Subject: Floating satellite simulator with a docking station

Hello,

Our university laboratory teaches and tests satellite control. We need an air-bearing spacecraft simulator: a platform that floats over a table and moves like a small satellite in one plane, with a station that it docks to. We'd build two sets a year in our own workshop. The price should be middling: spend where it makes the platform float and push well, and save elsewhere.

The table is glass, 1.5 m square, and may not be drilled. We want an approach run of at least 0.75 m. Once 100 mm back from the station, the platform must be able to turn all the way round. Nothing may trail from it while it floats. We can fill air to 300 bar in house, and on the bench we'd like to run it from workshop air through a 6 mm tube.

Our control laws are written for on-off thrust. We need at least 0.2 m/s² forwards and sideways with a 0.5 kg experiment on top, and 45 minutes on one battery charge. Ceiling cameras track reflective markers (M4 studs) and send the position by Wi-Fi. If that signal stops, thrust must stop too. The platform also carries a USB tracking camera, whose tilt we set by hand.

Our controller arrives at the station with errors of up to 20 mm sideways and 1° in heading together, at up to 10 mm/s. The station has to catch that, report it, and stay docked for hours against the platform's own thrust without getting warm, then let go on command. It may have a lead: 12 V and a serial line on a four-pole M8 connector.

One person carries the whole set, so keep it under 7 kg. Students look after it and must be able to see the plumbing and reach what needs setting.

Regards,
The spacecraft laboratory

---

**What the table and the controller ask**

Two sets a year rule out tooling. Most of what I can't buy gets printed, milled or turned. The load is modest. I budget 4.7 kg for the platform and 0.8 kg for the station, so with the 0.5 kg experiment the platform floats at 5.2 kg, or 51 N. For 0.2 m/s² it needs 1.04 N in each direction. The hard parts are a clean push, room on a 1.5 m table, and a dock that catches a 20 mm error.

**Floating**

Three pads always share the load; a fourth would need the disc and table flatter than I can promise. They sit on a 128 mm radius. If the experiment stands at a deck corner, 109 mm out, the centre of mass moves 0.5 × 109 / 5.2 = 10 mm and the worst pad carries about 20 N. Over a 37 mm carbon face that is 0.02 MPa, against a 0.5 MPa supply. I buy the porous carbon bearings lapped and flow-tested. Each hangs on an M6 × 0.5 ball screw between two nuts, so the platform is levelled without loading any thread in the disc.

The disc is 6 mm polycarbonate, 350 mm across and 0.69 kg. Aluminium 3 mm thick would weigh much the same, 0.78 kg, but it hides the plumbing underneath and needs insulating from the boards. Polycarbonate is clear, and 6 mm takes M3 threads two diameters deep. Everything opens from the top or passes through, so it is milled in one set-up.

**Pushing**

Fans could push it, but they spin up slowly and don't behave like on-off thrusters. I use cold air through eight solenoid valves, two at each corner, so that force and turning can be commanded separately. With 7 bar less 0.5 bar in the tubes, a 1.1 mm throat gives ideally 1.27 × 0.75 MPa × 0.95 mm² − 0.1 MPa × 0.95 mm² = 0.81 N. I count on 0.7 N. Two jets give 1.4 N, and 1.4 / 5.2 = 0.27 m/s². Four jets on 142 mm arms give 0.40 N m of yaw. The valves are closed at rest, so when the microcontroller drops the relays, springs stop the thrust.

A disc large enough to carry the valves would be 475 mm across and 1.28 kg. Printed PETG brackets carry them outside the small disc instead. The two inlets at a corner would meet, so one valve stands 9 mm higher and the 8 mm fittings cross with 1 mm between them. That makes the brackets left- and right-handed. Somebody will grab a corner one day, so a bracket's arm has to bear the platform's full 51 N. If it were 7 mm deep where it leaves the disc, a 44 mm lever over roughly 100 mm³ would give more than 20 MPa. Its ribs make it 12 mm deep there: 51 × 44 / 240 = 9 MPa, and 51 × 53 / 230 = 12 MPa at the outer screws, about a quarter of PETG's yield strength. Further out they dip to pass under the lower inlet. Two dowels aim each pair, and a printed guard reaches 3 mm past each nozzle. The nozzles are turned from acetal, with a G1/8 thread and an O-ring.

For air, a tank at 10 bar would need 33 L to match 1.1 L at 300 bar, so I buy a carbon-wound bottle. It lies along x on two cradles. Its regulator gives 55 bar, a second stage 8 bar, and two filter regulators give 7 bar to the jets and 5 bar to the pads. If the second stage fails open, 56 bar absolute acts on its 1.13 mm² seat; the safety valve has 19.6 mm² at 11 bar. Pressure times area is 63 against 216, so the valve keeps up even with a poor flow coefficient. Workshop air enters through a non-return valve, so an open inlet can't vent the bottle.

Three legs carry the deck, its top 147 mm above the disc. That clears the bottle and lets the computer hang over its shoulder. The rear leg is split and clamps the bottle's on/off adapter, which steadies the long regulator train. Legs and the lower deck layer are PETG, for toughness and for the computer's warmth; most other prints are PLA. The front legs are printed on their sides, so that the layers run from foot to head.

**Meeting the station**

The film sets the height, so I need guidance only sideways: a V, not a cone. The probe sits on a printed fork, clamped to the disc's rim, and ends in a 22 mm steel striker, 229 mm ahead of centre. One degree moves it 4 mm, so the V must catch 24 mm. Its mouth is 72 mm wide: 36 − 11 = 25 mm. The probe has 3 mm above and below it.

A latch needs a drive and exact alignment. An ordinary electromagnet would put watts into printed plastic for hours. I buy a permanent holding magnet, 40 N with no current, released by a 9 V, 0.4 A pulse. It floats on two silicone washers so that it meets the striker flat, and is set 0.3 mm back. With about 20 N/mm for each washer it draws the fork's face home with 2 × 20 × 0.3 = 12 N. On a half width of 47 mm that resists 0.56 N m. The worst the jets can do is 1.4 N sideways, 229 mm behind the striker if the V's throat takes the side force, plus two more jets on 142 mm arms: 0.32 + 0.20 = 0.52 N m, or 0.60 N m at the ideal 0.81 N a jet. Two Hall switches report capture.

If somebody pulls the docked platform straight back, the station sees up to 40 N. Ballast at a friction of 0.3 would have to weigh nearly 14 kg. Two lever suction holders, 286 mm apart on outriggers, hold the glass without holes, and a levelling foot 76 mm behind them makes the third point. At that friction each holder needs 40 / 0.3 / 2 = 67 N of suction, or 0.03 MPa inside its 54 mm seal; whether it keeps that for hours is to be tested.

**Wiring, building and service**

A 14.8 V, 1.4 Ah pack feeds a fuse, a main switch and two converters: 12 V for the valves, 5 V for the computer. Nobody can reach the main switch or the hand valves on a runaway, so the valves' 12 V feed passes through a radio relay on the power board. It opens at a hand-held stop button or when its own signal fails. Four relay boards sit on the diagonals, one near each valve pair. Five markers stand on the deck, a leg, a coil and a coil's connector cover. The camera sits on a printed hinge at the rear of the deck, and one M5 bolt clamps its tilt.

Assembly goes upwards while the top is open: bearings, manifolds, boards, battery tray and filter regulators, then thruster units, cradles, legs and fork. The bottle with its regulators is laid in and the rear cap closed over it. The deck follows with the computer already under it, then camera, radio and markers. The battery slides in last from the rear. The bottle is refilled in place, and the hand valves are above the disc near its rim.

**Does it answer the brief?**

- Thrust with 0.5 kg aboard: 0.27 m/s² against 0.2 by calculation. Nozzle thrust is to be tested.
- Approach run: 1,500 − 471 (from the docked platform's centre to the station's rearmost wire loop) − 202 (from that centre to the rear guards) = 827 mm. Met, as long as the table's rim takes no more than 827 − 750 = 77 mm of it.
- Turning: the guards sweep a 252 mm radius and the station's nearest lead is 195 mm from the docked centre, so about 60 mm back is enough. Met at 100 mm.
- Battery: 20.7 Wh at an average of 20 W, 13.3 W of it for the electronics and the rest for valves and losses, is 1.0 h against 0.75 h. Met by calculation.
- Mass: 5.5 kg against 7 kg, estimated; the radio relay, its button and the brackets' deep ribs add less than 0.1 kg. The bought units and the disc are listed at 4.2 kg; the other 1.3 kg allows only sparsely filled prints, whose sliced weights have to be added up. To be weighed. The rim stays on the table.
- Capture: the V covers the position errors with only 1 mm to spare. The flank's push also turns the platform; how the controller squares it up has to be worked out. Whether it slides home at 10 mm/s is to be tested.
- Holding: a shut face isn't shown. It resists 0.56 N m against 0.52 to 0.60, and that rests on the washers' stiffness. If it gapes, the magnet still holds by calculation, with 0.60 / 0.047 = 13 N of its 40 N. It has to be set 0.4 mm back instead, for 0.75 N m. To be tested, also for whether it closes that gap.
- Staying cool, release and reporting: the magnet takes no current while docked. Release and the Hall switches' setting are to be tested.
- Loss of signal: the valves close by spring; the time-out is to be tested, and so is the radio relay, from all round the table.
- No trailing lines, no drilling, visible plumbing, knobs and valves within reach, 300 bar filling, bench air, M4 markers, Wi-Fi, camera tilt, M8 lead: met. Full thrust on bench air needs more than 7.2 bar; please confirm your line's pressure.
- Cost: not costed, so a middling price isn't shown; the parts list has to be priced before you order.

Three weak spots remain. Air runs out long before the battery: the bottle holds at most 0.39 kg and two jets use 3.4 g/s, so there are under two minutes of two-jet firing, less what the pads take. The refills for a 45-minute session have to be worked out from the pads' flow and your firing pattern. The radio relay ends a runaway's thrust but not its glide, which could carry a full bottle over the table's edge. Ending the glide is missed: the table needs a padded, clamped-on rim, high enough to meet the guards. Two jets can put 1.4 N × 1.1 m = 1.5 J into the platform. Two more, firing across them, add as much again on the way into a corner, 2 × 1.4 N × 1.1 m = 3.1 J in all, and the guards lie well below its centre of mass. The padding has to be worked out so that it takes this without tipping the platform, and the clamps to suit your table's edge. And the corners aren't handles. Lift it by the deck: the brackets are sized for a corner lift by calculation only, and a lifting test has to prove them.

The model that follows doesn't have the table rim. Please don't float the platform until the rim is on the table, the radio relay has passed its test with the platform parked, and the brackets have passed their lifting test.

design.py (build123d, millimetres) builds the pieces and their assembly, and ends with product, the parts list, where each made piece names the folder of its shop programs. Its other words: bodies: what moves as one, the first standing still; joins: how the copies of a body hold; joints: a tree, each at 0 in the pose drawn; after: joints that move first; holds_by: the pair that keeps a setting, or hand, or load; springs: their two ends; cables: drawn only; order: each copy with the way it comes from, and how far; show: about six seconds of the product at work; comes_out: pulls right out; slack: loose by nature, but captive; yearly: how many are made in a year; spec: the ratings, loads, sizes and flows of such a product; turn: leaves its place by turning; drives: what moves each axis; tools: tool points with their payload. Part 1 of 5:

FILE: design.py
"""Planar air-bearing spacecraft simulator, docked to its electromagnetic station.

The platform's yaw axis is z; +x runs through the docking port; the table is z = 0.
"""

import math

from build123d import *


# Holes and inserts
CLEAR = {2.5: 2.9, 3: 3.4, 4: 4.5, 5: 5.5, 6: 6.6}
PILOT, PILOT_SMALL = 2.3, 1.8  # for 2.9 and 2.2 tapping screws
INSERT_M25, INSERT_M3, INSERT_M4, INSERT_M5 = (3.5, 4), (4, 4), (5, 6), (6, 8)  # hole diameter, length
G18_D, G18_PITCH = 9.73, 0.907  # G1/8 pipe thread
BOARD_T = 1.6
SEAM = 0.5  # width and depth of the line where two halves of a bought case meet

# Base disc
BASE_D, BASE_T, BASE_TOP = 350, 6, 40
BASE_UNDER = BASE_TOP - BASE_T
CORNERS = (0, 90, 180, 270)  # the four thruster units
LEG_ANGLES = (60, 180, 300)
TUBE_PASSES = [(42, -100), (-39, 97), (0, 0)]
TUBE_PASS_D = 14
RIM_NOTCH_D = 8  # clocks the docking fork

# Air bearings, under the legs: bought bonded, lapped and flow-tested, with their ball screws and retainers
PAD_CIRCLE_R, PAD_D, PAD_UNDER, PAD_TOP, PAD_CHAMFER = 128, 40, 0.5, 13, 1
CARBON_D, CARBON_T, GROOVE_W, GROOVE_TOP = 37, 4, 5, 4.8
PAD_TURNS = (0, 70, 0)  # no barb points at the manifold: each tube is a slack bow, which tilts its pad with under 2 N mm
BALL_D, BALL_Z, SOCKET_D, DRILL_POINT = 8, 11, 8.2, 118
PAD_PORT_Z, PAD_PORT_FACE, PAD_SPOT_D, PAD_PORT_DEPTH, PAD_FEED_R, PAD_FEED_D = 8, 19.5, 6, 5, 12.5, 1.5
RETAINER_D, RETAINER_T, RETAINER_BORE, RETAINER_SCREW_R, RETAINER_TAP_DEPTH = 23, 1.5, 7.3, 8, 4.5
STUD_D, STUD_PITCH, STUD_NECK_D, STUD_THREAD_FROM, STUD_TOP, STUD_AF, STUD_FLAT_L = 6, 0.5, 4.5, 20, 53, 4, 5  # it passes through the disc, between two nuts
STUD_WASHER_D = 18  # tighten the nuts to 2 N m: these washers then press the disc with 8 MPa
WASHER_M4_T, WASHER_M5_T, WASHER_M6_T, NUT_M6_H = 0.8, 1, 1.6, 3

# Legs: outlines are (radius, height)
LEG_W, LEG_EDGE = 31, 1.2
LEG_FOOT = [(138, 63), (138, BASE_TOP), (172, BASE_TOP), (171, 64)]
LEG_SHOULDER = (125, 174)
LEG_HEAD = [LEG_SHOULDER, (111, 184), (109.5, 184), (109.5, 176), (80, 176), (80, 166), (104, 163)]
LEG_KNEE = (127, 122)
LEG_BOLT_R, LEG_WELL_D, LEG_WELL_FLOOR = 154, 13, 52
LEG_TOE_R, LEG_NUT_Z = 166, 45
LEG_DECK_SCREWS = (88, 101)
LEG_TIE_SLOTS = [(130, 145), (124, 139), (137, 126)]
LEG_PANEL = (142, 171)  # heights of the shallow panel in the outer face
CLAMP_SPAN, CLAMP_HALF_W, CLAMP_GAP, CLAMP_EAR_Z, CLAMP_SIDE_Z, CLAMP_ROOF_Z = (124, 157), 33, 0.8, 99, 121, 137
CLAMP_SCREWS = [(r, y) for r in (133, 148) for y in (-25, 25)]
CLAMP_SCREW_Z, CLAMP_TIE_HOLE = 117, (130, 159)

# Deck, in two layers
DECK_UNDER, DECK_SEAM, DECK_TOP = 176, 183, 187
DECK_SIDE, DECK_CORNER, DECK_ROUND, DECK_EDGE = 82, 109, 22, 1.5
DECK_SLOT_R, DECK_SLOT = 60, (21, 12)
DECK_PAIR_R, DECK_PAIR_Y = 71, 7.5
DECK_CORNER_R, DECK_CORNER_Y = (84, 101), 15.5
DECK_INNER_SCREWS = [(23, 34), (-18, 35), (65, 41)]
DECK_TIE_SLOTS = (-38, 0, 38)
COVER_HOLE_D = 3.6  # ISO 273 coarse

# Thrusters: a valve's origin is its coil's axis, on its plinth
VALVE_OUT, THRUST_ARM = 168, 142
PLINTHS = (14, 5)  # the valves that blow along x stand high, those along y low, so that their inlets cross one over the other
VALVE_L, VALVE_W, VALVE_H, PORT_Z, PORT_DEPTH = 26, 23, 18, 7.5, 6
VALVE_SCREWS = [(-8.5, 7.5), (8.5, -7.5)]
VALVE_SIDE_Z, VALVE_SIDE_HOLE_D, OVERRIDE_D = 13, 3.4, 5  # two holes across the body, and between them the manual override's slotted head
CORE_D, SEAT_D, SEAT_Z, PLUNGER_D, PLUNGER_L, PLUNGER_LIFT, SPRING_POCKET = 9, 2, 14, 7, 21, 1, 8
COIL_Z, COIL_H, COIL_W, COIL_FRONT, COIL_BACK = 21, 29, 22, 11, 18
COIL_ANGLES = (61, 55, 139, 131, 201, 214, 311, 295)  # each coil is turned by hand before its nut is tightened
COIL_NUT_D, COIL_NUT_H = 20, 3
COVER_L, COVER_W, COVER_WALL, COVER_WIRE_Z = 25, 21.5, 2, 7
ADAPTER_L, ADAPTER_AF = 11, 12
NOZZLE_D, NOZZLE_AF, NOZZLE_HEAD, NOZZLE_SHANK, NOZZLE_RELIEF_D, NOZZLE_RELIEF_W = 11.5, 10.5, 7, 6.5, 8.4, 1.5
THROAT_D, THROAT_L, EXIT_D, NOZZLE_BORE = 1.1, 3, 1.5, 3  # 0.7 N at 7 bar, after 0.5 bar lost in the tubes
NOZZLE_RING, NOZZLE_RING_ROOM = (4.5, 1.8), 1.5  # an O-ring under its inlet end, squeezed by 17%
INLET_FITTING_D, INLET_FITTING_L = 8, 16.5  # miniature straight push-in fitting, M5 to 4 mm tube
ARM_ROOT, ARM_HALF_W, ARM_T, ARM_BOSS_T, ARM_RIB = 135, 15, 4.4, 5, (2.5, 7.5, 12)  # a rib's width, its height under the valve inlets and at the disc's edge
ARM_SCREWS = [(r, y) for r in (142, 166) for y in (-7.5, 7.5)]
ARM_DOWELS, DOWEL, DOWEL_SEAT, DOWEL_DEPTH = (140, 171), (3, 6), (4.2, 3.1), 3.2  # two dowels aim each pair of jets
GUARD_T, GUARD_REACH, GUARD_HALF_W, GUARD_BAND = 4.4, 34, 20, 4.5
GUARD_TAB_FROM, GUARD_TAB_W, GUARD_SCREWS = -11, 11, [(-6, 0), (8, 0)]  # the tab lies under the bracket

# Bottle and high-pressure stages, on one axis along x
BOTTLE_Z, BOTTLE_D, BOTTLE_WALL = 107, 100, 7
BOTTLE_END, DOME_L, SHOULDER_X, SHOULDER_L, NECK_X, NECK_D = 184, 44, 0, 46, -60, 28
NECK_THREAD, OUTLET_THREAD = (15.875, 1.411), (20.96, 1.814)  # 5/8-18 UNF and 0.825-14
REGULATOR_L, OUTLET_L, DISC_SPRINGS = 44, 14, 12
ON_OFF_D, ON_OFF_L, STAGE_D, STAGE_L, STAGE_ROLL = 32, 52, 30, 32, 25
ON_OFF_KNOB_D, ON_OFF_KNOB_OUT = 25, (38, 50)  # it stands clear of the clamp's ears
STAGE_SEAL = (15.9, 10.4, 2)  # G1/8 bonded seal: outside, bore, thickness
STAGE_SEAT_D, SAFETY_SEAT_D = 1.2, 5  # failed open at 55 bar, the stage passes 15 g/s; its safety valve lets off 35 g/s at 10 bar
CRADLE_X, CRADLE_HALF_W, CRADLE_T, CRADLE_FOOT, CRADLE_BRIDGE, CRADLE_SCREW_Y = (62, 123), 39, 14, (26, 6), 2.5, 28
TIE_W, TIE_T = 4.8, 1.3

# Low-pressure side: a filter regulator's origin is where its axis meets its ports
FILTER_Z = 93
FILTER_PLACES = [(17, -149, 0), (-8, 139, 180)]  # x, y, turn
FILTER_W, FILTER_NECK_D, FILTER_SEAT, FILTER_PASS_D, BOWL_THREAD, COLLAR_D = 25, 22, 13, 26, 18, 8
ANGLE_T, ANGLE_R, ANGLE_W, ANGLE_FRONT, ANGLE_TOP, ANGLE_SCREWS, ANGLE_SCREW_Z = 1.5, 1.5, 30, 15, 30, (-8, 8), 24.5
STAND_Y, STAND_T, STAND_X, STAND_DEPTH, STAND_FOOT_T, STAND_SCREW_Y = 24, 4, (-17, 17), 16, 9, 34
SHUT_OFF_L, PAD_VALVE_OUT = 26, 21  # the pads' valve plugs into their regulator, at the rim
DISTRIBUTOR_AT, DISTRIBUTOR_H, DISTRIBUTOR_SCREWS = (-144, -55), 18, (-8, 24)
DISTRIBUTOR_PORTS, DISTRIBUTOR_VALVES = (-14, 17), (0, 32)  # push-in: supply and pads; G1/8: jets and workshop air, far enough apart for the handle to swing round
CHECK_L, CHECK_D, CHECK_SEAT, CHECK_POPPET = 26, 12, 13, (6, 5)  # the workshop inlet shuts itself
RELIEF_AT, RELIEF_Z, RELIEF_INLET_X, RELIEF_SCREWS = (0, -48), 10, 6, [(-5, -4.5), (-5, 4.5)]  # on the jet branch
MANIFOLD_H, MANIFOLD_W, MANIFOLD_PITCH, MANIFOLD_SCREW_Y, PAD_MANIFOLD_AT, PAD_MANIFOLD_TURN = 16, 26, 13, 8.5, (-60, 0), 135
MANIFOLD_COLLAR_FLOOR = 4

# Electronics on the platform
RELAY_R, RELAY_BOARD, RELAY_HOLDER, RELAY_LIFT, RELAY_SCREWS = 107, (48, 48), (50, 51), 4, [(8, -20), (8, 20)]
UNO = (68.6, 53.3)  # Arduino Uno outline, holes and header rows, from its middle
UNO_HOLES = [(-20.3, -24.1), (-19.1, 24.1), (31.7, -19), (31.7, 8.9)]
UNO_SCREWED = [UNO_HOLES[0], *UNO_HOLES[2:]]  # the second hole has no room for an M3 head
UNO_AT = (-66, -11)  # behind the bottle's shoulder, where its plugs have headroom
CONTROL_PLUG_H, CONTROL_PIN_L = 14, 6
HEADER_PITCH, HEADER_H, HEADER_PIN_D, HEADER_SOCKET_D = 2.54, 8.5, 0.8, 1.5
CONTACT_GRIP = 0.04  # a plug is this much larger than its sprung socket
UNO_ROWS = [(-15.5, 24.13, 10), (11.42, 24.13, 8), (-6.36, -24.13, 8), (16.5, -24.13, 6)]  # first pin's x, y, pins
BOARD_SPACER, SPACER_LOW, SPACER_HIGH = 4, 5, 10
LUG_T, MANIFOLD_SINK = 2, 2  # every M3 screw takes the whole thickness of the disc
RELAY_CHANNEL_Y, RELAY_TERMINAL_X, RELAY_PLUG_X, RELAY_PLUG_Y = 8.3, 18, -20, (-8, 4)
TERMINAL_PITCH, TERMINAL_REACH, TERMINAL_WIRE_Z, PLUG_H = 5, 3.8, 5.2, 8.6  # screw terminals and upright plugs; heights from the board's underside
POWER_AT, POWER_BOARD, POWER_HOLES = (0, 64), (66, 52), [(x, y) for x in (-29, 29) for y in (-22, 22)]
POWER_TERMINAL_X, POWER_TERMINAL_Y, POWER_PLUGS_X, POWER_PLUGS_Y = 28, 12, (-15, -5, 5, 15), -21
RADIO_RELAY, RADIO_RELAY_Y = (30, 24, 12), 8  # on the power board, in the 12 V feed to all relay boards
CONVERTERS, CONVERTER, CONVERTER_SCREW_X = [(0, -70), (0, -94)], (42, 21, 14), 25
BATTERY_AT, BATTERY, TRAY_T, TRAY_WALL, TRAY_SCREW_X, STRAP_W = (-125, 35), (72, 32, 34), 4, 2, 20, 16  # on its side, 6 inside the rim, with its leads inboard; it slides out past the rear leg
BATTERY_PAD_T, BATTERY_GRIP, SWITCH_AT, SWITCH_WALL = 1.5, 6, (-13, 31, 18), 4  # the main switch is on the tray, just inside the rim
TRAY_CORNER = 7  # cut off, to clear a relay holder
BATTERY_Z = TRAY_T + BATTERY_PAD_T
PACK_PLUG_AT, PACK_PLUG = (-62, 138), (16, 15.6, 8)  # XT60: length of each half, width, height
COMPUTER_X, COMPUTER, COMPUTER_DROP, COMPUTER_BOSS_D = -46, (56.5, 85.6), 8, 7.5
SINK, SINK_Y, FAN = (38, 44, 9), 10, (30, 7)  # with the fan, 10 W warm the board by about 26 K
FAN_SCREWS, FAN_TAP_DEPTH = [(-12, -12), (12, 12)], 6
COMPUTER_INLET, COMPUTER_SOCKET = (-9, -20), (10, 8, 9)
USB_PORT, USB_PORTS_X, USB_PORTS_Z, USB_PLUG_L, USB_B_Y, USB_B_Z = (12.4, 5.2), (-18, 0, 18), (-5.5, -13), 22, 11.4, 7.1
COMPUTER_HOLES = [(x, y) for x in (-24.5, 24.5) for y in (-18.7, 39.3)]

# On the deck; pronged mounts have the action-camera pattern
PRONG_T, PRONG_GAP, PRONG_R = 3, 3.2, 7.5
PRONGS_W = 3 * PRONG_T + 2 * PRONG_GAP
PIVOT_X, PIVOT_Z, CAMERA_ELEVATION, CAMERA_FOOT_T = -103, 202, 41, 3.6
CAMERA, CAMERA_REACH, CAMERA_BAR, CAMERA_SCREW_Y = (12.5, 108, 24.5), 22, (3.6, 68, 10), 25
MOUNT_SCREW, MOUNT_T, MOUNT_POST_X, MOUNT_EYE_Z = 15.5, 5, -33, 232
EDGE_CLAMP_ANGLE, EDGE_CLAMP_L, EDGE_CLAMP_H = 240, 34, 10
RADIO_AT, RADIO, AERIAL_X, AERIAL_OUT, AERIAL_L, AERIAL_LEAN, AERIAL_FOLD = (57, -40, -61), (77, 26, 11), -20, 41, 101, 28, 3.5
RADIO_TIE_Y, RADIO_TIE_FROM, RADIO_TIE_TAIL = -50, 34, (-4, -7, 204)
MARKER_SMALL, MARKER_LARGE, MARKER_BASE_D, MARKER_BASE_H = 14, 25.4, 17, 4
STICKER, RADIO_STICKERS = (17, 1), [(41, 10, 0), (62, -49, RADIO_AT[2])]
RADIO_Z = DECK_TOP + STICKER[1]
DECK_MARKERS, LEG_MARKER_Z, COIL_MARKER_Z, COVER_MARKER_X = [(67, 28), (-82, 4)], 125, 8.5, -27

# Docking fork, on the platform
DOCK_Z, DOCK_FRONT = 46, 200.5  # docked, the fork's face bears on the station's
FORK_BACK, FORK_HALF_W, FORK_BOTTOM, FORK_TOP, FORK_TIP, FORK_GAP = (188, DOCK_FRONT), 47, 24, 63, 123, 22
JAW_TIP, JAW_TOP, JAW_SCREWS, JAW_SCREW_Z, JAW_DRAW, JAW_HEEL = 163, 53, [(181, -15.5), (181, 15.5)], 49.6, 0.6, 2.6
PROBE_ROOT_W, PROBE_H = 22, 24  # half width and height; it is slimmer than the V, so that it enters askew too
V_MOUTH_W, V_THROAT_W, V_THROAT_X = 36, 11.5, 228  # half widths; flanks at 42 degrees take 20 mm of side error together with 1 degree of heading error
STRIKER_D, STRIKER_T, STRIKER_EDGE, CONTACT_X = 22, 4, 0.5, 229  # its plain face covers both poles of the magnet
STRIKER_STUD_D, STRIKER_STUD_L, STRIKER_RELIEF_D, STRIKER_RELIEF_W = 4, 7, 3, 1.1
SENSING_MAGNET = (10, 4)  # 22 mT at the Hall switch when docked, 15 mT 2 mm before
HALL_X, HALL_Y, HALL_Z, HALL_D, HALL_L, HALL_FLOOR = 212, 38, 54, 5, 30, 49.6

# Docking station
DOCK_SEAM, DOCK_REAR, DOCK_HALF_W, DOCK_UNDER, DOCK_TOP, DOCK_EDGE = 230, 337, 64, 17, 80, 6
DOCK_WALL, DOCK_REAR_WALL, DOCK_POCKETS = 15, 12, (250, 279, 309)
DOCK_SCREWS, DOCK_SCREW_X = [(y, z) for y in (-56, 56) for z in (28, 66)], 220
MAGNET_D, MAGNET_L, MAGNET_PLAY, MAGNET_WALL, MAGNET_LEAD = 20, 22, 0.3, 4.5, (246, -7, 53.2)  # it lies in the tongue's root
KEY_W, KEY_H, KEY_L, KEY_BACK = 5, 3, 13, 3  # a key, bonded to the magnet, slides in the tongue and takes the setting screw's torque
CUSHION, CUSHION_WELL_D = (10, 4.2, 4), 12.5  # on these the magnet floats, so that it meets the striker flat
CUSHION_ROOMS = (3.6, 3)  # docked; the magnet is set 0.3 further back when free, and so draws the fork's face home with 12 N
MAGNET_FLOOR = CONTACT_X + MAGNET_L + KEY_BACK + CUSHION_ROOMS[0]
CAP_X, CAP, CAP_SCREW_X, CAP_SMALL_SCREWS = 217, (16, 20, 5), 3, [(-3, -6.2), (-3, 6.2)]
EDGE_SCREW = (215, 59, 76)
FLANGE_T, FLANGE_HALF_W, FLANGE_SPAN, FLANGE_SCREWS = 4, 44, (22, 70), [(y, z) for y in (-37, 37) for z in (29, 63)]
TONGUE_END, TONGUE_HALF_W, TONGUE_SPAN = 306, 13, (33, 65)
TONGUE_WING_T, TONGUE_WING_Y = 2, 19
PLATE_SPAN, PLATE_HALF_W, PLATE_UNDER, PLATE_TOP, PLATE_CORNER, PLATE_SCREWS = (324, 430), 50, 85, 95, 10, [(333, -33.5), (333, 33.5)]
CORBEL, LEAD_GRIP, LEAD_D = 8, (364, 6, 74), 5  # the plate rests on two corbels; the supply lead is tied to a post under it
SKIRT_FROM, SKIRT_UNDER, PLATE_LEG_FROM, PLATE_LEG_UNDER, PLATE_LEG_GAP = 376, 74, 415, 51, 25
STACK_AT, SENSOR_SHIELD_Z, DRIVER_SHIELD_Z, HEADER_PIN_L = (389, 2), 113.5, 128, 11
DRIVER_TERMINAL, SENSOR_TERMINAL = (-29.5, -6, 3.5), (-30, -4.5, 2.54)  # x, y, pitch; six ways each
SERIAL_TERMINAL = (-19, 12)  # two ways
STRIP_AT, STRIP, STRIP_WAYS, STRIP_SCREWS = (392, 10), (16, 60, 11), (-25, -15, -5, 5, 15, 25), (-10, 10)
INLET_AT, INLET_TURN, INLET_D, INLET_L = (368, 2), 30, 12, 36

# The station's stand: a suction holder on an outrigger at each side, and a foot at the rear
HOLDER_X, HOLDER_Y, HOLDER_D, HOLDER_SCREWS = 255, 143, 66, [(-7, -26), (7, -26)]
LEVER_Z, LEVER_L, LEVER_THROW = 28, 36, 90
OUTRIGGER_W, OUTRIGGER_T, KNUCKLE_Y = 30, 10, 90
CROSSBAR_SCREWS, CROSSBAR_SINK = [(x, y) for x in (-8, 8) for y in (-56, 56)], 4
FOOT_AT, FOOT_D, FOOT_H, FOOT_STUD_L = (331, 0), 14, 8, 15

SURGE_TRAVEL, SWAY_TRAVEL, SWAY_PER_DEGREE = 1000, 1000, 100
CLEAR_OF_DOCK = -80  # from here the platform can turn all round

CUT = Mode.SUBTRACT
UP = (Align.CENTER, Align.CENTER, Align.MIN)


def about(width, middle=0):
    """The span of that width."""
    return (middle - width / 2, middle + width / 2)


def turn(point, angle):
    """A point of the plan, turned about z."""
    c, s = math.cos(math.radians(angle)), math.sin(math.radians(angle))
    return (point[0] * c - point[1] * s, point[0] * s + point[1] * c)


def both_sides(half):
    """A closed outline from its half on the plus side."""
    return [*half, *[(a, -b) for a, b in reversed(half) if b]]


def spot(place, point):
    """Where a point of a placed piece lies."""
    return tuple((place * Pos(*point)).position)


def aim(point, direction):
    """A place whose z axis runs along the direction."""
    return Location(Plane(point, z_dir=direction))


def block(x, y, z, mode=Mode.ADD):
    with Locations((sum(x) / 2, sum(y) / 2, sum(z) / 2)):
        Box(abs(x[1] - x[0]), abs(y[1] - y[0]), abs(z[1] - z[0]), mode=mode)


def rod(d, start, end, mode=Mode.ADD):
    way = Vector(end) - Vector(start)
    with Locations(aim(start, way)):
        Cylinder(d / 2, way.length, align=UP, mode=mode)


def posts(d, points, span, mode=Mode.ADD):
    with Locations(*[(x, y, min(span)) for x, y in points]):
        Cylinder(d / 2, abs(span[1] - span[0]), align=UP, mode=mode)


def holes(d, points, span):
    posts(d, points, span, CUT)


def prism(plane, outline, span, radius=0, mode=Mode.ADD):
    with BuildSketch(plane.offset(span[0])) as section:
        Polygon(*outline, align=None)
        if radius:
            fillet(section.vertices(), radius)
    extrude(section.sketch, amount=span[1] - span[0], dir=plane.z_dir, mode=mode)


def plate(x, y, z, radius, mode=Mode.ADD):
    prism(Plane.XY, [(x[0], y[0]), (x[1], y[0]), (x[1], y[1]), (x[0], y[1])], z, radius, mode)


def hexagon(across, span, plane=Plane.XY, mode=Mode.ADD):
    with BuildSketch(plane.offset(span[0])) as section:
        RegularPolygon(across / 2, 6, major_radius=False)
    extrude(section.sketch, amount=span[1] - span[0], mode=mode)


def turned(outline, mode=Mode.ADD, plane=Plane.XZ):
    """A body of revolution about z from (radius, height) corners."""
    with BuildSketch(plane) as section:
        Polygon(*outline, align=None)
    revolve(section.sketch, Axis(plane.origin, plane.y_dir), mode=mode)


def drill_point(d):
    return d / 2 / math.tan(math.radians(DRILL_POINT / 2))


def drilled(d, start, end):
    """A blind hole with the drill's point beyond its full diameter."""
    rod(d, start, end, CUT)
    with Locations(aim(end, Vector(end) - Vector(start))):
        Cone(d / 2, 0, drill_point(d), align=UP, mode=CUT)


def countersinks(d, head, points, top):
    with Locations(*[(x, y, top - (head - d) / 2) for x, y in points]):
        Cone(d / 2, head / 2, (head - d) / 2, align=UP, mode=CUT)


def top_edges(part):
    return part.faces().filter_by(Plane.XY).sort_by(Axis.Z)[-1].outer_wire().edges()


# Places that several pieces share
VALVE_PAIR = [Pos(VALVE_OUT, THRUST_ARM, BASE_TOP), Pos(THRUST_ARM, VALVE_OUT, BASE_TOP) * Rot(0, 0, 90)]  # under the plinths
ARM_HOLES = [turn(p, 45) for p in ARM_SCREWS]
ARM_DOWEL_HOLES = [turn((r, 0), 45) for r in ARM_DOWELS]
FILTERS = [Pos(x, y, FILTER_Z) * Rot(0, 0, a) for x, y, a in FILTER_PLACES]
RELAYS = [Rot(0, 0, a + 45) * Pos(RELAY_R, 0, BASE_TOP) for a in CORNERS]
DISTRIBUTOR = Pos(*DISTRIBUTOR_AT, BASE_TOP)
MANIFOLD_Z = BASE_UNDER - MANIFOLD_H / 2
JET_MANIFOLD, PAD_MANIFOLD = Pos(0, 0, MANIFOLD_Z), Pos(*PAD_MANIFOLD_AT, MANIFOLD_Z) * Rot(0, 0, PAD_MANIFOLD_TURN)
JET_PORTS = [(k - 1.5) * MANIFOLD_PITCH for k in range(4)]
JET_MANIFOLD_SCREWS = [(-MANIFOLD_PITCH, -MANIFOLD_SCREW_Y), (MANIFOLD_PITCH, MANIFOLD_SCREW_Y)]
PAD_MANIFOLD_SCREWS = [(-MANIFOLD_SCREW_Y, -MANIFOLD_SCREW_Y), (MANIFOLD_SCREW_Y, MANIFOLD_SCREW_Y)]
STACK = Pos(*STACK_AT, 0) * Rot(0, 0, 180)
CONTROLLER = Pos(*UNO_AT, 0) * Rot(0, 0, 180)
UNO_PINS = [(x + k * HEADER_PITCH, y) for x, y, n in UNO_ROWS for k in range(n)]

STUD_HOLES = [turn((PAD_CIRCLE_R, 0), a) for a in LEG_ANGLES]
LEG_BOLT_HOLES = [turn((LEG_BOLT_R, 0), a) for a in LEG_ANGLES]
LEG_TOE_HOLES = [turn((LEG_TOE_R, 0), a) for a in LEG_ANGLES]
BRACKET_HOLES = [turn(p, a) for a in CORNERS for p in ARM_HOLES]
DOWEL_HOLES = [turn(p, a) for a in CORNERS for p in ARM_DOWEL_HOLES]
CRADLE_HOLES = [(x, y) for x in CRADLE_X for y in (-CRADLE_SCREW_Y, CRADLE_SCREW_Y)]
STAND_HOLES = [spot(f, (x, STAND_SCREW_Y, 0))[:2] for f in FILTERS for x in ANGLE_SCREWS]
DISTRIBUTOR_HOLES = [spot(DISTRIBUTOR, (x, 0, 0))[:2] for x in DISTRIBUTOR_SCREWS]
RELAY_HOLES = [spot(r, (x, y, 0))[:2] for r in RELAYS for x, y in RELAY_SCREWS]
POWER_BASE_HOLES = [(POWER_AT[0] + x, POWER_AT[1] + y) for x, y in POWER_HOLES]
CONVERTER_HOLES = [(x + s * CONVERTER_SCREW_X, y) for x, y in CONVERTERS for s in (-1, 1)]
CONTROLLER_HOLES = [spot(CONTROLLER, (x, y, 0))[:2] for x, y in UNO_SCREWED]
RELIEF_HOLES = [(RELIEF_AT[0] + x, RELIEF_AT[1] + y) for x, y in RELIEF_SCREWS]
TRAY_HOLES = [(BATTERY_AT[0] + x, BATTERY_AT[1]) for x in (-TRAY_SCREW_X, TRAY_SCREW_X)]
MANIFOLD_HOLES = [spot(m, (x, y, 0))[:2] for m, screws in ((JET_MANIFOLD, JET_MANIFOLD_SCREWS), (PAD_MANIFOLD, PAD_MANIFOLD_SCREWS)) for x, y in screws]
BASE_TAPPED = [*RELAY_HOLES, *CONTROLLER_HOLES, *POWER_BASE_HOLES, *CONVERTER_HOLES, *RELIEF_HOLES, *TRAY_HOLES, *MANIFOLD_HOLES]  # M3
BASE_DRILLED = {CLEAR[3]: [*BRACKET_HOLES, *LEG_TOE_HOLES, *CRADLE_HOLES, *STAND_HOLES, *DISTRIBUTOR_HOLES], CLEAR[5]: LEG_BOLT_HOLES, CLEAR[STUD_D]: STUD_HOLES}
BASE_WINDOWS = {TUBE_PASS_D: TUBE_PASSES, FILTER_PASS_D: [p[:2] for p in FILTER_PLACES]}

LEG_TOP_HOLES = [turn((r, 0), a) for a in LEG_ANGLES for r in LEG_DECK_SCREWS]
DECK_CORNER_HOLES = [turn((r, y), a) for a in LEG_ANGLES for r in DECK_CORNER_R for y in (-DECK_CORNER_Y, DECK_CORNER_Y)]
DECK_PAIR_HOLES = [turn((DECK_PAIR_R, y), a + 60) for a in LEG_ANGLES for y in (-DECK_PAIR_Y, DECK_PAIR_Y)]
COVER_SCREWS = [*[turn(p, a) for a in (60, 300) for p in ((DECK_CORNER_R[0], DECK_CORNER_Y), (DECK_CORNER_R[1], -DECK_CORNER_Y))], *DECK_INNER_SCREWS]
CAMERA_FOOT_HOLES = [(-DECK_CORNER_R[1], y) for y in (-DECK_CORNER_Y, DECK_CORNER_Y)]
EDGE_CLAMP_HOLES = [turn((DECK_PAIR_R, y), EDGE_CLAMP_ANGLE) for y in (-DECK_PAIR_Y, DECK_PAIR_Y)]
MOUNT_HOLES = [(x, y) for x in (-MOUNT_SCREW, MOUNT_SCREW) for y in (-MOUNT_SCREW, MOUNT_SCREW)]
DECK_INSERTS = [*COVER_SCREWS, *CAMERA_FOOT_HOLES, *EDGE_CLAMP_HOLES, *MOUNT_HOLES]
COMPUTER_BOSSES = [(COMPUTER_X + x, y) for x, y in COMPUTER_HOLES]
STACK_HOLES = [spot(STACK, (x, y, 0))[:2] for x, y in UNO_HOLES]
STRIP_HOLES = [(STRIP_AT[0], STRIP_AT[1] + y) for y in STRIP_SCREWS]
CROSSBAR_HOLES = [(HOLDER_X + x, y) for x, y in CROSSBAR_SCREWS]
LEG_SLOPE = math.degrees(math.atan2(LEG_FOOT[-1][0] - LEG_SHOULDER[0], LEG_SHOULDER[1] - LEG_FOOT[-1][1]))


def leg_face(z):
    """A place on a front leg's outer face, its z axis pointing out of it."""
    return Pos(LEG_SHOULDER[0] + (LEG_SHOULDER[1] - z) * math.tan(math.radians(LEG_SLOPE)), 0, z) * Rot(0, 90 - LEG_SLOPE, 0)


def leg_slot(r, z):
    """A tie slot's place, its z axis running up the leg."""
    return Pos(r, 0, z) * Rot(0, -LEG_SLOPE, 0)


# Frame

def make_base_disc():
    with BuildPart() as disc:
        Cylinder(BASE_D / 2, BASE_T, align=UP)
        for d, points in (*BASE_DRILLED.items(), *BASE_WINDOWS.items(), (3, BASE_TAPPED), (RIM_NOTCH_D, [(BASE_D / 2, 0)])):
            holes(d, points, (0, BASE_T))
        holes(DOWEL[0], DOWEL_HOLES, (BASE_T - DOWEL[1] / 2, BASE_T))
    return disc.part


def leg_blank(leg, outline):
    prism(Plane.XZ, outline, about(LEG_W))
    sides = leg.faces().filter_by(Plane.XZ)
    chamfer([e for e in sides.edges() if not (abs(e.tangent_at(0).Z) < 1e-6 or e.center().Z > DECK_UNDER and e.center().X < DECK_CORNER + 1)], LEG_EDGE)


def leg_foot():
    holes(LEG_WELL_D, [(LEG_BOLT_R, 0)], (LEG_WELL_FLOOR, DECK_UNDER))
    nut_top = LEG_NUT_Z + 2.7
    holes(CLEAR[5], [(LEG_BOLT_R, 0)], (BASE_TOP, LEG_WELL_FLOOR))
    holes(CLEAR[3], [(LEG_TOE_R, 0)], (BASE_TOP, LEG_WELL_FLOOR))
    block((LEG_TOE_R - 3.4, BASE_D / 2), about(5.8), (LEG_NUT_Z, nut_top), CUT)  # takes an M3 nut
    prism(Plane.YZ, [(-2.9, nut_top), (2.9, nut_top), (0, nut_top + 2.9)], about(6.8, LEG_TOE_R), mode=CUT)


def leg_head():
    holes(INSERT_M4[0], [(r, 0) for r in LEG_DECK_SCREWS], (DECK_UNDER - INSERT_M4[1] - 2, DECK_UNDER))


def make_front_leg():
    with BuildPart() as leg:
        leg_blank(leg, [*LEG_FOOT, *LEG_HEAD, LEG_KNEE])
        leg_foot()
        fillet([e for e in leg.edges().filter_by(GeomType.ELLIPSE) if e.center().Z > LEG_WELL_FLOOR], 0.5)  # the well's lip is rounded to a bead's width
        leg_head()
        with Locations(leg_face(sum(LEG_PANEL) / 2)):
            Box(LEG_PANEL[1] - LEG_PANEL[0], LEG_W - 5, 1.6, mode=CUT)
        with Locations(*[leg_slot(r, z) for r, z in LEG_TIE_SLOTS]):
            Box(3, LEG_W, 5.5, mode=CUT)
    return leg.part


def clamp_bore():
    rod(ON_OFF_D, (CLAMP_SPAN[0] - 20, 0, BOTTLE_Z), (CLAMP_SPAN[1] + 20, 0, BOTTLE_Z), CUT)


def make_rear_leg():
    split = BOTTLE_Z - CLAMP_GAP / 2
    with BuildPart() as leg:
        leg_blank(leg, [*LEG_FOOT, (CLAMP_SPAN[1], CLAMP_EAR_Z), (CLAMP_SPAN[1], split), (CLAMP_SPAN[0], split), (CLAMP_SPAN[0], 84)])
        half = [(LEG_W / 2 - LEG_EDGE, 84), (CLAMP_HALF_W, CLAMP_EAR_Z), (CLAMP_HALF_W, split)]
        prism(Plane.YZ, [*half, *[(-y, z) for y, z in reversed(half)]], CLAMP_SPAN)
        clamp_bore()
        leg_foot()
        block((LEG_BOLT_R, BASE_D / 2), about(LEG_WELL_D - 2), (88, CLAMP_EAR_Z), CUT)  # the well's lip is cut back to a bead's width
        holes(INSERT_M4[0], CLAMP_SCREWS, (split - INSERT_M4[1] - 1.5, split))
    return leg.part


def make_rear_leg_cap():
    split, back = BOTTLE_Z + CLAMP_GAP / 2, CLAMP_SPAN[1] - 2
    with BuildPart() as cap:
        leg_blank(cap, [(CLAMP_SPAN[0], split), (back, split), (back, CLAMP_ROOF_Z), (151, 146), *LEG_HEAD, (CLAMP_SPAN[0], 142)])
        half = [(CLAMP_HALF_W, split), (CLAMP_HALF_W, CLAMP_SIDE_Z), (LEG_W / 2 - LEG_EDGE, CLAMP_ROOF_Z)]
        prism(Plane.YZ, [*half, *[(-y, z) for y, z in reversed(half)]], (CLAMP_SPAN[0], back))
        clamp_bore()
        leg_head()
        holes(CLEAR[4], CLAMP_SCREWS, (split, CLAMP_SCREW_Z))
        holes(8.6, CLAMP_SCREWS, (CLAMP_SCREW_Z, DECK_UNDER))
        fillet([e for e in cap.edges().filter_by(GeomType.ELLIPSE) if abs(e.center().Y) > LEG_W / 2 and e.center().Z > CLAMP_SIDE_Z], 0.6)
        rod(5, (CLAMP_TIE_HOLE[0], -LEG_W, CLAMP_TIE_HOLE[1]), (CLAMP_TIE_HOLE[0], LEG_W, CLAMP_TIE_HOLE[1]), CUT)  # for a cable tie
    return cap.part


def deck_outline():
    half_w = (DECK_SIDE - DECK_CORNER / 2) / math.sin(math.radians(60))
    return [turn((DECK_CORNER, y), a) for a in LEG_ANGLES for y in (-half_w, half_w)]


def deck_slots(span):
    with BuildSketch(Plane.XY.offset(span[0])) as slots:
        with PolarLocations(DECK_SLOT_R, 6):
            SlotOverall(*DECK_SLOT, rotation=90)
    extrude(slots.sketch, amount=span[1] - span[0], mode=CUT)


def spare_deck_holes():
    return [p for p in (*DECK_CORNER_HOLES, *DECK_PAIR_HOLES) if all(math.dist(p, q) > 1 for q in DECK_INSERTS)]


def make_deck():
    with BuildPart() as deck:
        prism(Plane.XY, deck_outline(), (DECK_UNDER, DECK_SEAM), DECK_ROUND)
        chamfer(top_edges(deck), 0.4)
        posts(COMPUTER_BOSS_D, COMPUTER_BOSSES, (DECK_UNDER - COMPUTER_DROP, DECK_UNDER))
        holes(INSERT_M25[0], COMPUTER_BOSSES, (DECK_UNDER - COMPUTER_DROP, DECK_UNDER - COMPUTER_DROP + INSERT_M25[1] + 2))
        deck_slots((DECK_UNDER, DECK_SEAM))
        holes(CLEAR[4], LEG_TOP_HOLES, (DECK_UNDER, DECK_SEAM))
        countersinks(CLEAR[4], 8.96, LEG_TOP_HOLES, DECK_SEAM)
        holes(INSERT_M3[0], [*DECK_INSERTS, *spare_deck_holes()], (DECK_UNDER, DECK_SEAM))
        with Locations(*[Rot(0, 0, a + 60) * Pos(DECK_SIDE, y, DECK_UNDER + 3.5) for a in LEG_ANGLES for y in DECK_TIE_SLOTS]):
            Box(6, 12, 2.6, mode=CUT)
    return deck.part


def make_deck_cover():
    with BuildPart() as cover:
        prism(Plane.XY, deck_outline(), (DECK_SEAM, DECK_TOP), DECK_ROUND)
        deck_slots((DECK_SEAM, DECK_TOP))
        chamfer(cover.faces().sort_by(Axis.Z)[-1].edges(), DECK_EDGE)
        holes(COVER_HOLE_D, [*DECK_INSERTS, *spare_deck_holes()], (DECK_SEAM, DECK_TOP))
        countersinks(COVER_HOLE_D, 6.72, [*COVER_SCREWS, *spare_deck_holes()], DECK_TOP)
    return cover.part


def tie_corner():
    """Where a tie leaves the cradle's bridge, as an angle from the bottom."""
    return math.degrees(math.asin(CRADLE_HALF_W / (BOTTLE_D / 2 + CRADLE_BRIDGE)))


def make_cradle():
    radius = BOTTLE_D / 2
    with BuildPart() as cradle:
        plate(about(CRADLE_FOOT[0]), about(2 * CRADLE_HALF_W), (BASE_TOP, BASE_TOP + CRADLE_FOOT[1]), 2)
        plate(about(CRADLE_T), about(2 * CRADLE_HALF_W), (BASE_TOP, BOTTLE_Z - radius / 2), 1)
        with BuildSketch(Plane.YZ) as tunnel:
            with Locations((0, BOTTLE_Z)):
                Circle(radius + CRADLE_BRIDGE + 3)
                Circle(radius + CRADLE_BRIDGE, mode=CUT)
        extrude(tunnel.sketch, amount=TIE_W / 2 + 0.6, both=True, mode=CUT)
        rod(BOTTLE_D, (-CRADLE_T, 0, BOTTLE_Z), (CRADLE_T, 0, BOTTLE_Z), CUT)
        holes(PILOT, [(0, -CRADLE_SCREW_Y), (0, CRADLE_SCREW_Y)], (BASE_TOP, BASE_TOP + 10))
    return cradle.part


# Bought units: air bearings

def socket_tip():
    return BALL_Z - BALL_D / 2 / math.sin(math.radians(DRILL_POINT / 2))


def make_pad_housing():
    r = PAD_D / 2
    with BuildPart() as housing:
        turned([(0, CARBON_T), (CARBON_D / 2 + 0.05, CARBON_T), (CARBON_D / 2 + 0.05, PAD_UNDER),
                (r, PAD_UNDER), (r, PAD_TOP - PAD_CHAMFER), (r - PAD_CHAMFER, PAD_TOP), (0, PAD_TOP)])
        inner, outer = about(GROOVE_W, PAD_FEED_R)
        turned([(inner, CARBON_T), (outer, CARBON_T), (outer, GROOVE_TOP), (inner, GROOVE_TOP)], CUT)
        drilled(SOCKET_D, (0, 0, PAD_TOP), (0, 0, socket_tip() + drill_point(SOCKET_D)))
        for y in (-RETAINER_SCREW_R, RETAINER_SCREW_R):
            holes(2.5, [(0, y)], (PAD_TOP - RETAINER_TAP_DEPTH, PAD_TOP))
            drilled(2.05, (0, y, PAD_TOP), (0, y, PAD_TOP - RETAINER_TAP_DEPTH - 1.2))
        rod(PAD_SPOT_D, (-PAD_PORT_FACE, 0, PAD_PORT_Z), (-r - 1, 0, PAD_PORT_Z), CUT)
        rod(3, (-PAD_PORT_FACE, 0, PAD_PORT_Z), (PAD_PORT_DEPTH - PAD_PORT_FACE, 0, PAD_PORT_Z), CUT)
        drilled(2.5, (-PAD_PORT_FACE, 0, PAD_PORT_Z), (1.5 - PAD_FEED_R, 0, PAD_PORT_Z))
        holes(PAD_FEED_D, [(-PAD_FEED_R, 0)], (GROOVE_TOP, PAD_PORT_Z))
    return housing.part


def make_ball_stud():
    neck, r, start, top = STUD_NECK_D / 2, STUD_D / 2, STUD_THREAD_FROM - BALL_Z, STUD_TOP - BALL_Z
    with BuildPart() as stud:
        Sphere(BALL_D / 2)
        turned([(0, 0), (neck, 0), (neck, start - r + neck), (r, start), (r, top - 0.7), (r - 0.7, top), (0, top)])
        for side in (-1, 1):
            block(about(2 * STUD_D), (side * STUD_AF / 2, side * STUD_D), (top - STUD_FLAT_L, top), CUT)
    return stud.part


def make_pad_retainer():
    with BuildPart() as retainer:
        Cylinder(RETAINER_D / 2, RETAINER_T, align=UP)
        holes(RETAINER_BORE, [(0, 0)], (0, RETAINER_T))
        holes(CLEAR[2.5], [(0, -RETAINER_SCREW_R), (0, RETAINER_SCREW_R)], (0, RETAINER_T))
    return retainer.part


# Thrusters

def make_thruster_bracket(plinths):
    front, back, side, edge = VALVE_OUT + VALVE_L / 2, VALVE_OUT - VALVE_L / 2, THRUST_ARM - VALVE_W / 2, THRUST_ARM + VALVE_W / 2
    half = [(back, side), (front, side), (front, edge)]
    arm_end, nose = turn((back, side), -45)[0], turn((front, edge), -45)[0]
    web_top, rib_top, top = BASE_TOP + ARM_T, BASE_TOP + ARM_RIB[1], BASE_TOP + max(plinths)
    seats = [foot * Pos(0, 0, high) for foot, high in zip(VALVE_PAIR, plinths)]
    with BuildPart() as bracket:
        prism(Plane.XY, [*half, *[(y, x) for x, y in reversed(half)]], (BASE_TOP, web_top))
        prism(Plane.XY, [turn(p, 45) for p in both_sides([(ARM_ROOT, ARM_HALF_W - 4), (ARM_ROOT + 4, ARM_HALF_W), (arm_end + 2, ARM_HALF_W)])], (BASE_TOP, web_top))
        posts(8, ARM_HOLES, (BASE_TOP, BASE_TOP + ARM_BOSS_T))
        crest = BASE_TOP + ARM_RIB[2]  # deep enough to lift the platform by a corner
        rise = [(arm_end - 6, rib_top), (arm_end - 12, crest), (ARM_ROOT + 25, crest), (ARM_ROOT + 6, web_top + 0.5), (ARM_ROOT + 6, BASE_TOP)]
        for y in about(2 * ARM_HALF_W - ARM_RIB[0]):  # side ribs, into the plinths
            prism(Plane.XZ.rotated((0, 0, 45)), [*rise, (arm_end + 8, BASE_TOP), (arm_end + 8, rib_top)], about(ARM_RIB[0], y))
        prism(Plane.XZ.rotated((0, 0, 45)), [*rise, (nose, BASE_TOP), (nose, web_top), (nose - 10, rib_top)], about(ARM_RIB[0]))  # middle rib, out to the nose
        for foot, high in zip(VALVE_PAIR, plinths):
            with Locations(foot):
                Box(VALVE_L, VALVE_W, high, align=UP)
        with Locations(*seats):
            Box(VALVE_L + 1, VALVE_W + 1, VALVE_H, align=UP, mode=CUT)
        holes(CLEAR[3], ARM_HOLES, (BASE_TOP, top))
        with BuildSketch(Plane.XY.offset(BASE_TOP)):  # a hole places it and a slot aims it
            with Locations(ARM_DOWEL_HOLES[0]):
                Circle(DOWEL_SEAT[1] / 2)
            with Locations(ARM_DOWEL_HOLES[1]):
                SlotOverall(*DOWEL_SEAT, rotation=45)
        extrude(amount=DOWEL_DEPTH, mode=CUT)
        chamfer(bracket.edges(Select.LAST).group_by(Axis.Z)[0], 0.5)
        with Locations(*VALVE_PAIR):  # for inserts
            holes(INSERT_M3[0], [*VALVE_SCREWS, *GUARD_SCREWS], (0, max(plinths)))
    return bracket.part


def make_guard():
    root, tab, corner = VALVE_L / 2, GUARD_TAB_W / 2, GUARD_REACH - 10
    outside = [(GUARD_TAB_FROM, tab), (root - 2, tab), (root - 2, tab + 2), (corner, GUARD_HALF_W)]
    inside = [(root + GUARD_BAND, tab + 1), (corner - 0.5, GUARD_HALF_W - GUARD_BAND - 2)]
    with BuildPart() as guard:
        with BuildSketch():
            for half, reach, radius, mode in ((outside, GUARD_REACH, 3, Mode.ADD), (inside, GUARD_REACH - GUARD_BAND, 1.5, CUT)):
                x, y = half[-1]
                with BuildLine():
                    Polyline(*[(u, -v) for u, v in reversed(half)], *half)
                    ThreePointArc((x, y), (reach, 0), (x, -y))
                make_face(mode=mode)
                fillet([v for v in vertices() if math.isclose(abs(v.Y), y)], radius)
        extrude(amount=GUARD_T)
        fillet([e for e in guard.faces().sort_by(Axis.Z)[-1].edges() if e.center().X > root], 1.4)
        holes(CLEAR[3], GUARD_SCREWS, (0, GUARD_T))
    return guard.part

def make_connector_cover():
    front, back = -COIL_BACK, -COIL_BACK - COVER_L
    with BuildPart() as cover:
        block((back, front), about(COVER_W), (0, COIL_H))
        fillet(cover.edges().filter_by(Axis.X), 1.5)
        chamfer(cover.faces().sort_by(Axis.X)[0].edges(), 0.8)
        chamfer(cover.faces().sort_by(Axis.X)[-1].edges(), 0.5)
        block((back + COVER_WALL, front), about(COVER_W - 2 * COVER_WALL), (COVER_WALL, COIL_H - COVER_WALL), CUT)
        rod(7, (back + COVER_WALL, 0, COIL_H / 2), (front, 0, COIL_H / 2))
        rod(CLEAR[3], (back, 0, COIL_H / 2), (front, 0, COIL_H / 2), CUT)
        block((back, back + COVER_WALL), about(8), about(4, COVER_WIRE_Z), CUT)
    return cover.part


def nozzle_outline():
    """From the inlet end to the tip, as (radius, height); the head seats on z = 0."""
    r, relief = G18_D / 2, NOZZLE_RELIEF_D / 2
    return [(relief, -NOZZLE_SHANK), (r, -NOZZLE_SHANK + r - relief), (r, -NOZZLE_RELIEF_W), (relief, -NOZZLE_RELIEF_W), (relief, 0),
            (NOZZLE_D / 2, 0), (NOZZLE_D / 2, NOZZLE_HEAD - 1.5), (NOZZLE_D / 2 - 1.5, NOZZLE_HEAD)]


def make_nozzle():
    with BuildPart() as nozzle:
        turned([(0, -NOZZLE_SHANK), *nozzle_outline(), (0, NOZZLE_HEAD)])
        with BuildSketch() as flats:
            Circle(NOZZLE_D)
            RegularPolygon(NOZZLE_AF / 2, 6, major_radius=False, mode=CUT)
        extrude(flats.sketch, amount=NOZZLE_HEAD, mode=CUT)
        drilled(NOZZLE_BORE, (0, 0, -NOZZLE_SHANK), (0, 0, NOZZLE_HEAD - THROAT_L))
        flare = (EXIT_D - THROAT_D) / 2 / math.tan(math.radians(30))
        turned([(0, 0), (THROAT_D / 2, 0), (THROAT_D / 2, NOZZLE_HEAD - flare), (EXIT_D / 2, NOZZLE_HEAD), (0, NOZZLE_HEAD)], CUT)
    return nozzle.part


# Stands and holders on the base

def make_regulator_stand():
    floor, back = BASE_TOP - FILTER_Z, STAND_Y + STAND_DEPTH
    with BuildPart() as stand:
        block(STAND_X, (STAND_Y, STAND_Y + STAND_T), (floor, ANGLE_TOP))
        block(STAND_X, (STAND_Y, back), (floor, floor + STAND_FOOT_T))
        prism(Plane.YZ, [(STAND_Y, 10), (STAND_Y + 10, 20), (STAND_Y + 10, ANGLE_TOP), (STAND_Y, ANGLE_TOP)], STAND_X)
        for x in (STAND_X[0], STAND_X[1] - 3):
            prism(Plane.YZ, [(STAND_Y, floor), (back, floor), (back, floor + STAND_FOOT_T), (STAND_Y + 10, 20), (STAND_Y, 20)], (x, x + 3))
        with Locations(*[(x, STAND_Y, z) for x in (-11, 11) for z in (-34, 4)]):
            Box(3, 2 * STAND_T + 8, 9, mode=CUT)  # tie slots
        holes(PILOT, [(x, STAND_SCREW_Y) for x in ANGLE_SCREWS], (floor, floor + STAND_FOOT_T))
        for x in ANGLE_SCREWS:
            rod(PILOT, (x, STAND_Y, ANGLE_SCREW_Z), (x, STAND_Y + 10, ANGLE_SCREW_Z), CUT)
    return stand.part


def make_regulator_angle():
    with BuildPart() as angle:
        with BuildSketch(Plane.YZ) as section:
            Polygon((-ANGLE_FRONT, FILTER_SEAT), (STAND_Y, FILTER_SEAT), (STAND_Y, ANGLE_TOP), (STAND_Y - ANGLE_T, ANGLE_TOP),
                    (STAND_Y - ANGLE_T, FILTER_SEAT + ANGLE_T), (-ANGLE_FRONT, FILTER_SEAT + ANGLE_T), align=None)
            fillet(section.vertices().sort_by_distance((STAND_Y, FILTER_SEAT))[0], ANGLE_R + ANGLE_T)
            fillet(section.vertices().sort_by_distance((STAND_Y - ANGLE_T, FILTER_SEAT + ANGLE_T))[0], ANGLE_R)
        extrude(amount=ANGLE_W / 2, both=True)
        fillet(angle.edges().filter_by(Axis.Z).group_by(Axis.Y)[0], ANGLE_W / 2 - 1)
        holes(FILTER_NECK_D + 0.4, [(0, 0)], (FILTER_SEAT, FILTER_SEAT + ANGLE_T))
        for x in ANGLE_SCREWS:
            rod(CLEAR[3], (x, STAND_Y - ANGLE_T, ANGLE_SCREW_Z), (x, STAND_Y, ANGLE_SCREW_Z), CUT)
    return angle.part


def make_relay_holder():
    length, width = RELAY_HOLDER
    with BuildPart() as holder:
        plate(about(length), about(width), (0, RELAY_LIFT + 3), 1.5)
        block(about(length), about(RELAY_BOARD[1] + 0.6), (RELAY_LIFT, RELAY_LIFT + 3), CUT)
        block(about(RELAY_BOARD[0] - 2), about(RELAY_BOARD[1] - 4), (0, RELAY_LIFT), CUT)
        posts(6, RELAY_SCREWS, (0, RELAY_LIFT))
        holes(CLEAR[3], RELAY_SCREWS, (0, RELAY_LIFT))
        x, y = turn((PAD_CIRCLE_R, 0), LEG_ANGLES[0] - 45)
        room = STUD_WASHER_D / 2 + 0.5
        with Locations((x - RELAY_R, -y, 0), (x - RELAY_R, y, 0)):  # undercuts for a ball stud's washer
            Cylinder(room, RELAY_LIFT / 2, align=UP, mode=CUT)
            with Locations((0, 0, RELAY_LIFT / 2)):
                Cone(room, room - RELAY_LIFT / 2, RELAY_LIFT / 2, align=UP, mode=CUT)
    return holder.part


def make_battery_tray():  # open at the rear, where the pack stands out to be gripped
    front, rear, side = BATTERY[0] / 2 + 0.3, BATTERY_GRIP - BATTERY[0] / 2, BATTERY[1] / 2 + 0.3
    x, y, z = SWITCH_AT
    lug_end, lug_top = y + 8, z + 9
    with BuildPart() as tray:
        plate((rear, front + TRAY_WALL), about(2 * side + 2 * TRAY_WALL), (0, 12), 2)
        block((x - SWITCH_WALL, x), (side, lug_end), (0, lug_top))
        block((x - SWITCH_WALL, x + 8), (side, lug_end), (0, TRAY_T))
        for near in (side + 2 * TRAY_WALL, lug_end - TRAY_WALL):  # gussets
            prism(Plane.XZ, [(x, 0), (x + 8, 0), (x + 8, 12), (x, lug_top)], (-near - TRAY_WALL, -near))
        block((rear, front), about(2 * side), (TRAY_T, lug_top), CUT)
        block(about(STRAP_W + 1), about(2 * side + 2 * TRAY_WALL), (0, 1.4), CUT)
        for way in (-1, 1):
            block(about(STRAP_W + 1), (way * BATTERY[1] / 2, way * (side + TRAY_WALL)), (0, 12), CUT)
        nose, flank = front + TRAY_WALL, side + TRAY_WALL
        prism(Plane.XY, [(nose - TRAY_CORNER, flank), (nose, flank - TRAY_CORNER), (nose, flank)], (0, TRAY_T), mode=CUT)
        block((nose - TRAY_CORNER, nose), (flank - TRAY_CORNER, flank), (TRAY_T, 12), CUT)
        screws = [(-TRAY_SCREW_X, 0), (TRAY_SCREW_X, 0)]
        holes(CLEAR[3], screws, (0, TRAY_T))
        countersinks(CLEAR[3], 6.72, screws, TRAY_T)
        rod(6.4, (x - SWITCH_WALL, y, z), SWITCH_AT, CUT)
    return tray.part


def bare_board(size, screws, pins=()):
    with BuildPart() as board:
        plate(about(size[0]), about(size[1]), (0, BOARD_T), 1)
        if screws:
            holes(3.2, screws, (0, BOARD_T))
        if pins:
            holes(1, pins, (0, BOARD_T))
    return board.part


def make_relay_board():
    return bare_board(RELAY_BOARD, RELAY_SCREWS)


def make_power_board():
    return bare_board(POWER_BOARD, POWER_HOLES)


def make_sensor_shield():
    return bare_board(UNO, [], UNO_PINS)


def make_driver_shield():
    return bare_board(UNO, [], UNO_PINS)


# Mounts on the deck

def three_prongs(x, foot, eye, slot_floor):
    """An action-camera socket that rises from foot to the bolt's axis at eye, with a pocket for an M5 nut."""
    block(about(2 * PRONG_R, x), about(PRONGS_W), (foot, eye))
    rod(2 * PRONG_R, (x, -PRONGS_W / 2, eye), (x, PRONGS_W / 2, eye))
    rod(12.5, (x, -PRONGS_W / 2 - 2.5, eye), (x, -PRONGS_W / 2, eye))
    for y in (-1, 1):
        block(about(2 * PRONG_R + 1, x), about(PRONG_GAP, y * (PRONG_T + PRONG_GAP) / 2), (slot_floor, eye + PRONG_R + 1), CUT)
    rod(CLEAR[5], (x, -PRONGS_W, eye), (x, PRONGS_W, eye), CUT)
    hexagon(8.3, (PRONGS_W / 2, PRONGS_W), Plane.XZ.shift_origin((x, 0, eye)), CUT)


def make_camera_foot():
    with BuildPart() as foot:
        with BuildSketch(Plane.XY.offset(DECK_TOP)):
            with Locations((CAMERA_FOOT_HOLES[0][0] - 1, 0)):
                SlotOverall(2 * DECK_CORNER_Y + 11, 13, rotation=90)
        extrude(amount=CAMERA_FOOT_T)
        three_prongs(PIVOT_X, DECK_TOP, PIVOT_Z, DECK_TOP + CAMERA_FOOT_T)
        holes(CLEAR[3], CAMERA_FOOT_HOLES, (DECK_TOP, DECK_TOP + CAMERA_FOOT_T))
    return foot.part


def make_camera_arm():
    """The pivot is the origin; the camera looks along x."""
    bar = (CAMERA_REACH - CAMERA_BAR[0], CAMERA_REACH)
    inner, outer = PRONG_T / 2 + 0.1, PRONG_T / 2 + PRONG_GAP - 0.1
    with BuildPart() as arm:
        prism(Plane.YZ, [(y, z) for y, z in both_sides([(-CAMERA_BAR[1] / 2, CAMERA_BAR[2] / 2), (CAMERA_BAR[1] / 2, CAMERA_BAR[2] / 2)])], bar, 3)
        prism(Plane.XY, both_sides([(PRONG_R + 4, outer), (bar[0] - 4, outer + 2), (bar[0] - 1, outer + 6), (bar[0], outer + 11)]), about(CAMERA_BAR[2]))
        for side in (-1, 1):
            rod(2 * PRONG_R, (0, side * inner, 0), (0, side * outer, 0))
            prism(Plane.XZ, both_sides([(0, PRONG_R), (bar[0] - 4, CAMERA_BAR[2] / 2)]), sorted((side * inner, side * outer)))
            rod(CLEAR[3], (bar[0] - 1, side * CAMERA_SCREW_Y, 0), (bar[1], side * CAMERA_SCREW_Y, 0), CUT)
        rod(CLEAR[5], (0, -PRONGS_W, 0), (0, PRONGS_W, 0), CUT)
    return arm.part


def make_pronged_mount():
    under, edge = DECK_TOP + SPACER_HIGH, MOUNT_SCREW + 4.5
    with BuildPart() as mount:
        prism(Plane.XY, both_sides([(edge, edge), (-edge + 3, edge), (MOUNT_POST_X - PRONG_R, PRONGS_W / 2 + 1)]), (under, under + MOUNT_T), 3.5)
        chamfer(top_edges(mount), 0.6)
        three_prongs(MOUNT_POST_X, under, MOUNT_EYE_Z, MOUNT_EYE_Z - 12)
        holes(CLEAR[3], MOUNT_HOLES, (under, under + MOUNT_T))
    return mount.part


def make_edge_clamp():
    half = EDGE_CLAMP_L / 2
    with BuildPart() as clamp:
        block((DECK_PAIR_R - 5.5, DECK_PAIR_R + 5), about(EDGE_CLAMP_L), (DECK_TOP, DECK_TOP + EDGE_CLAMP_H))
        block((DECK_PAIR_R, DECK_SIDE + 2), (-half + 4, half), (DECK_TOP, DECK_TOP + 4))
        holes(CLEAR[3], [(DECK_PAIR_R, -DECK_PAIR_Y), (DECK_PAIR_R, DECK_PAIR_Y)], (DECK_TOP, DECK_TOP + EDGE_CLAMP_H))
    return clamp.part
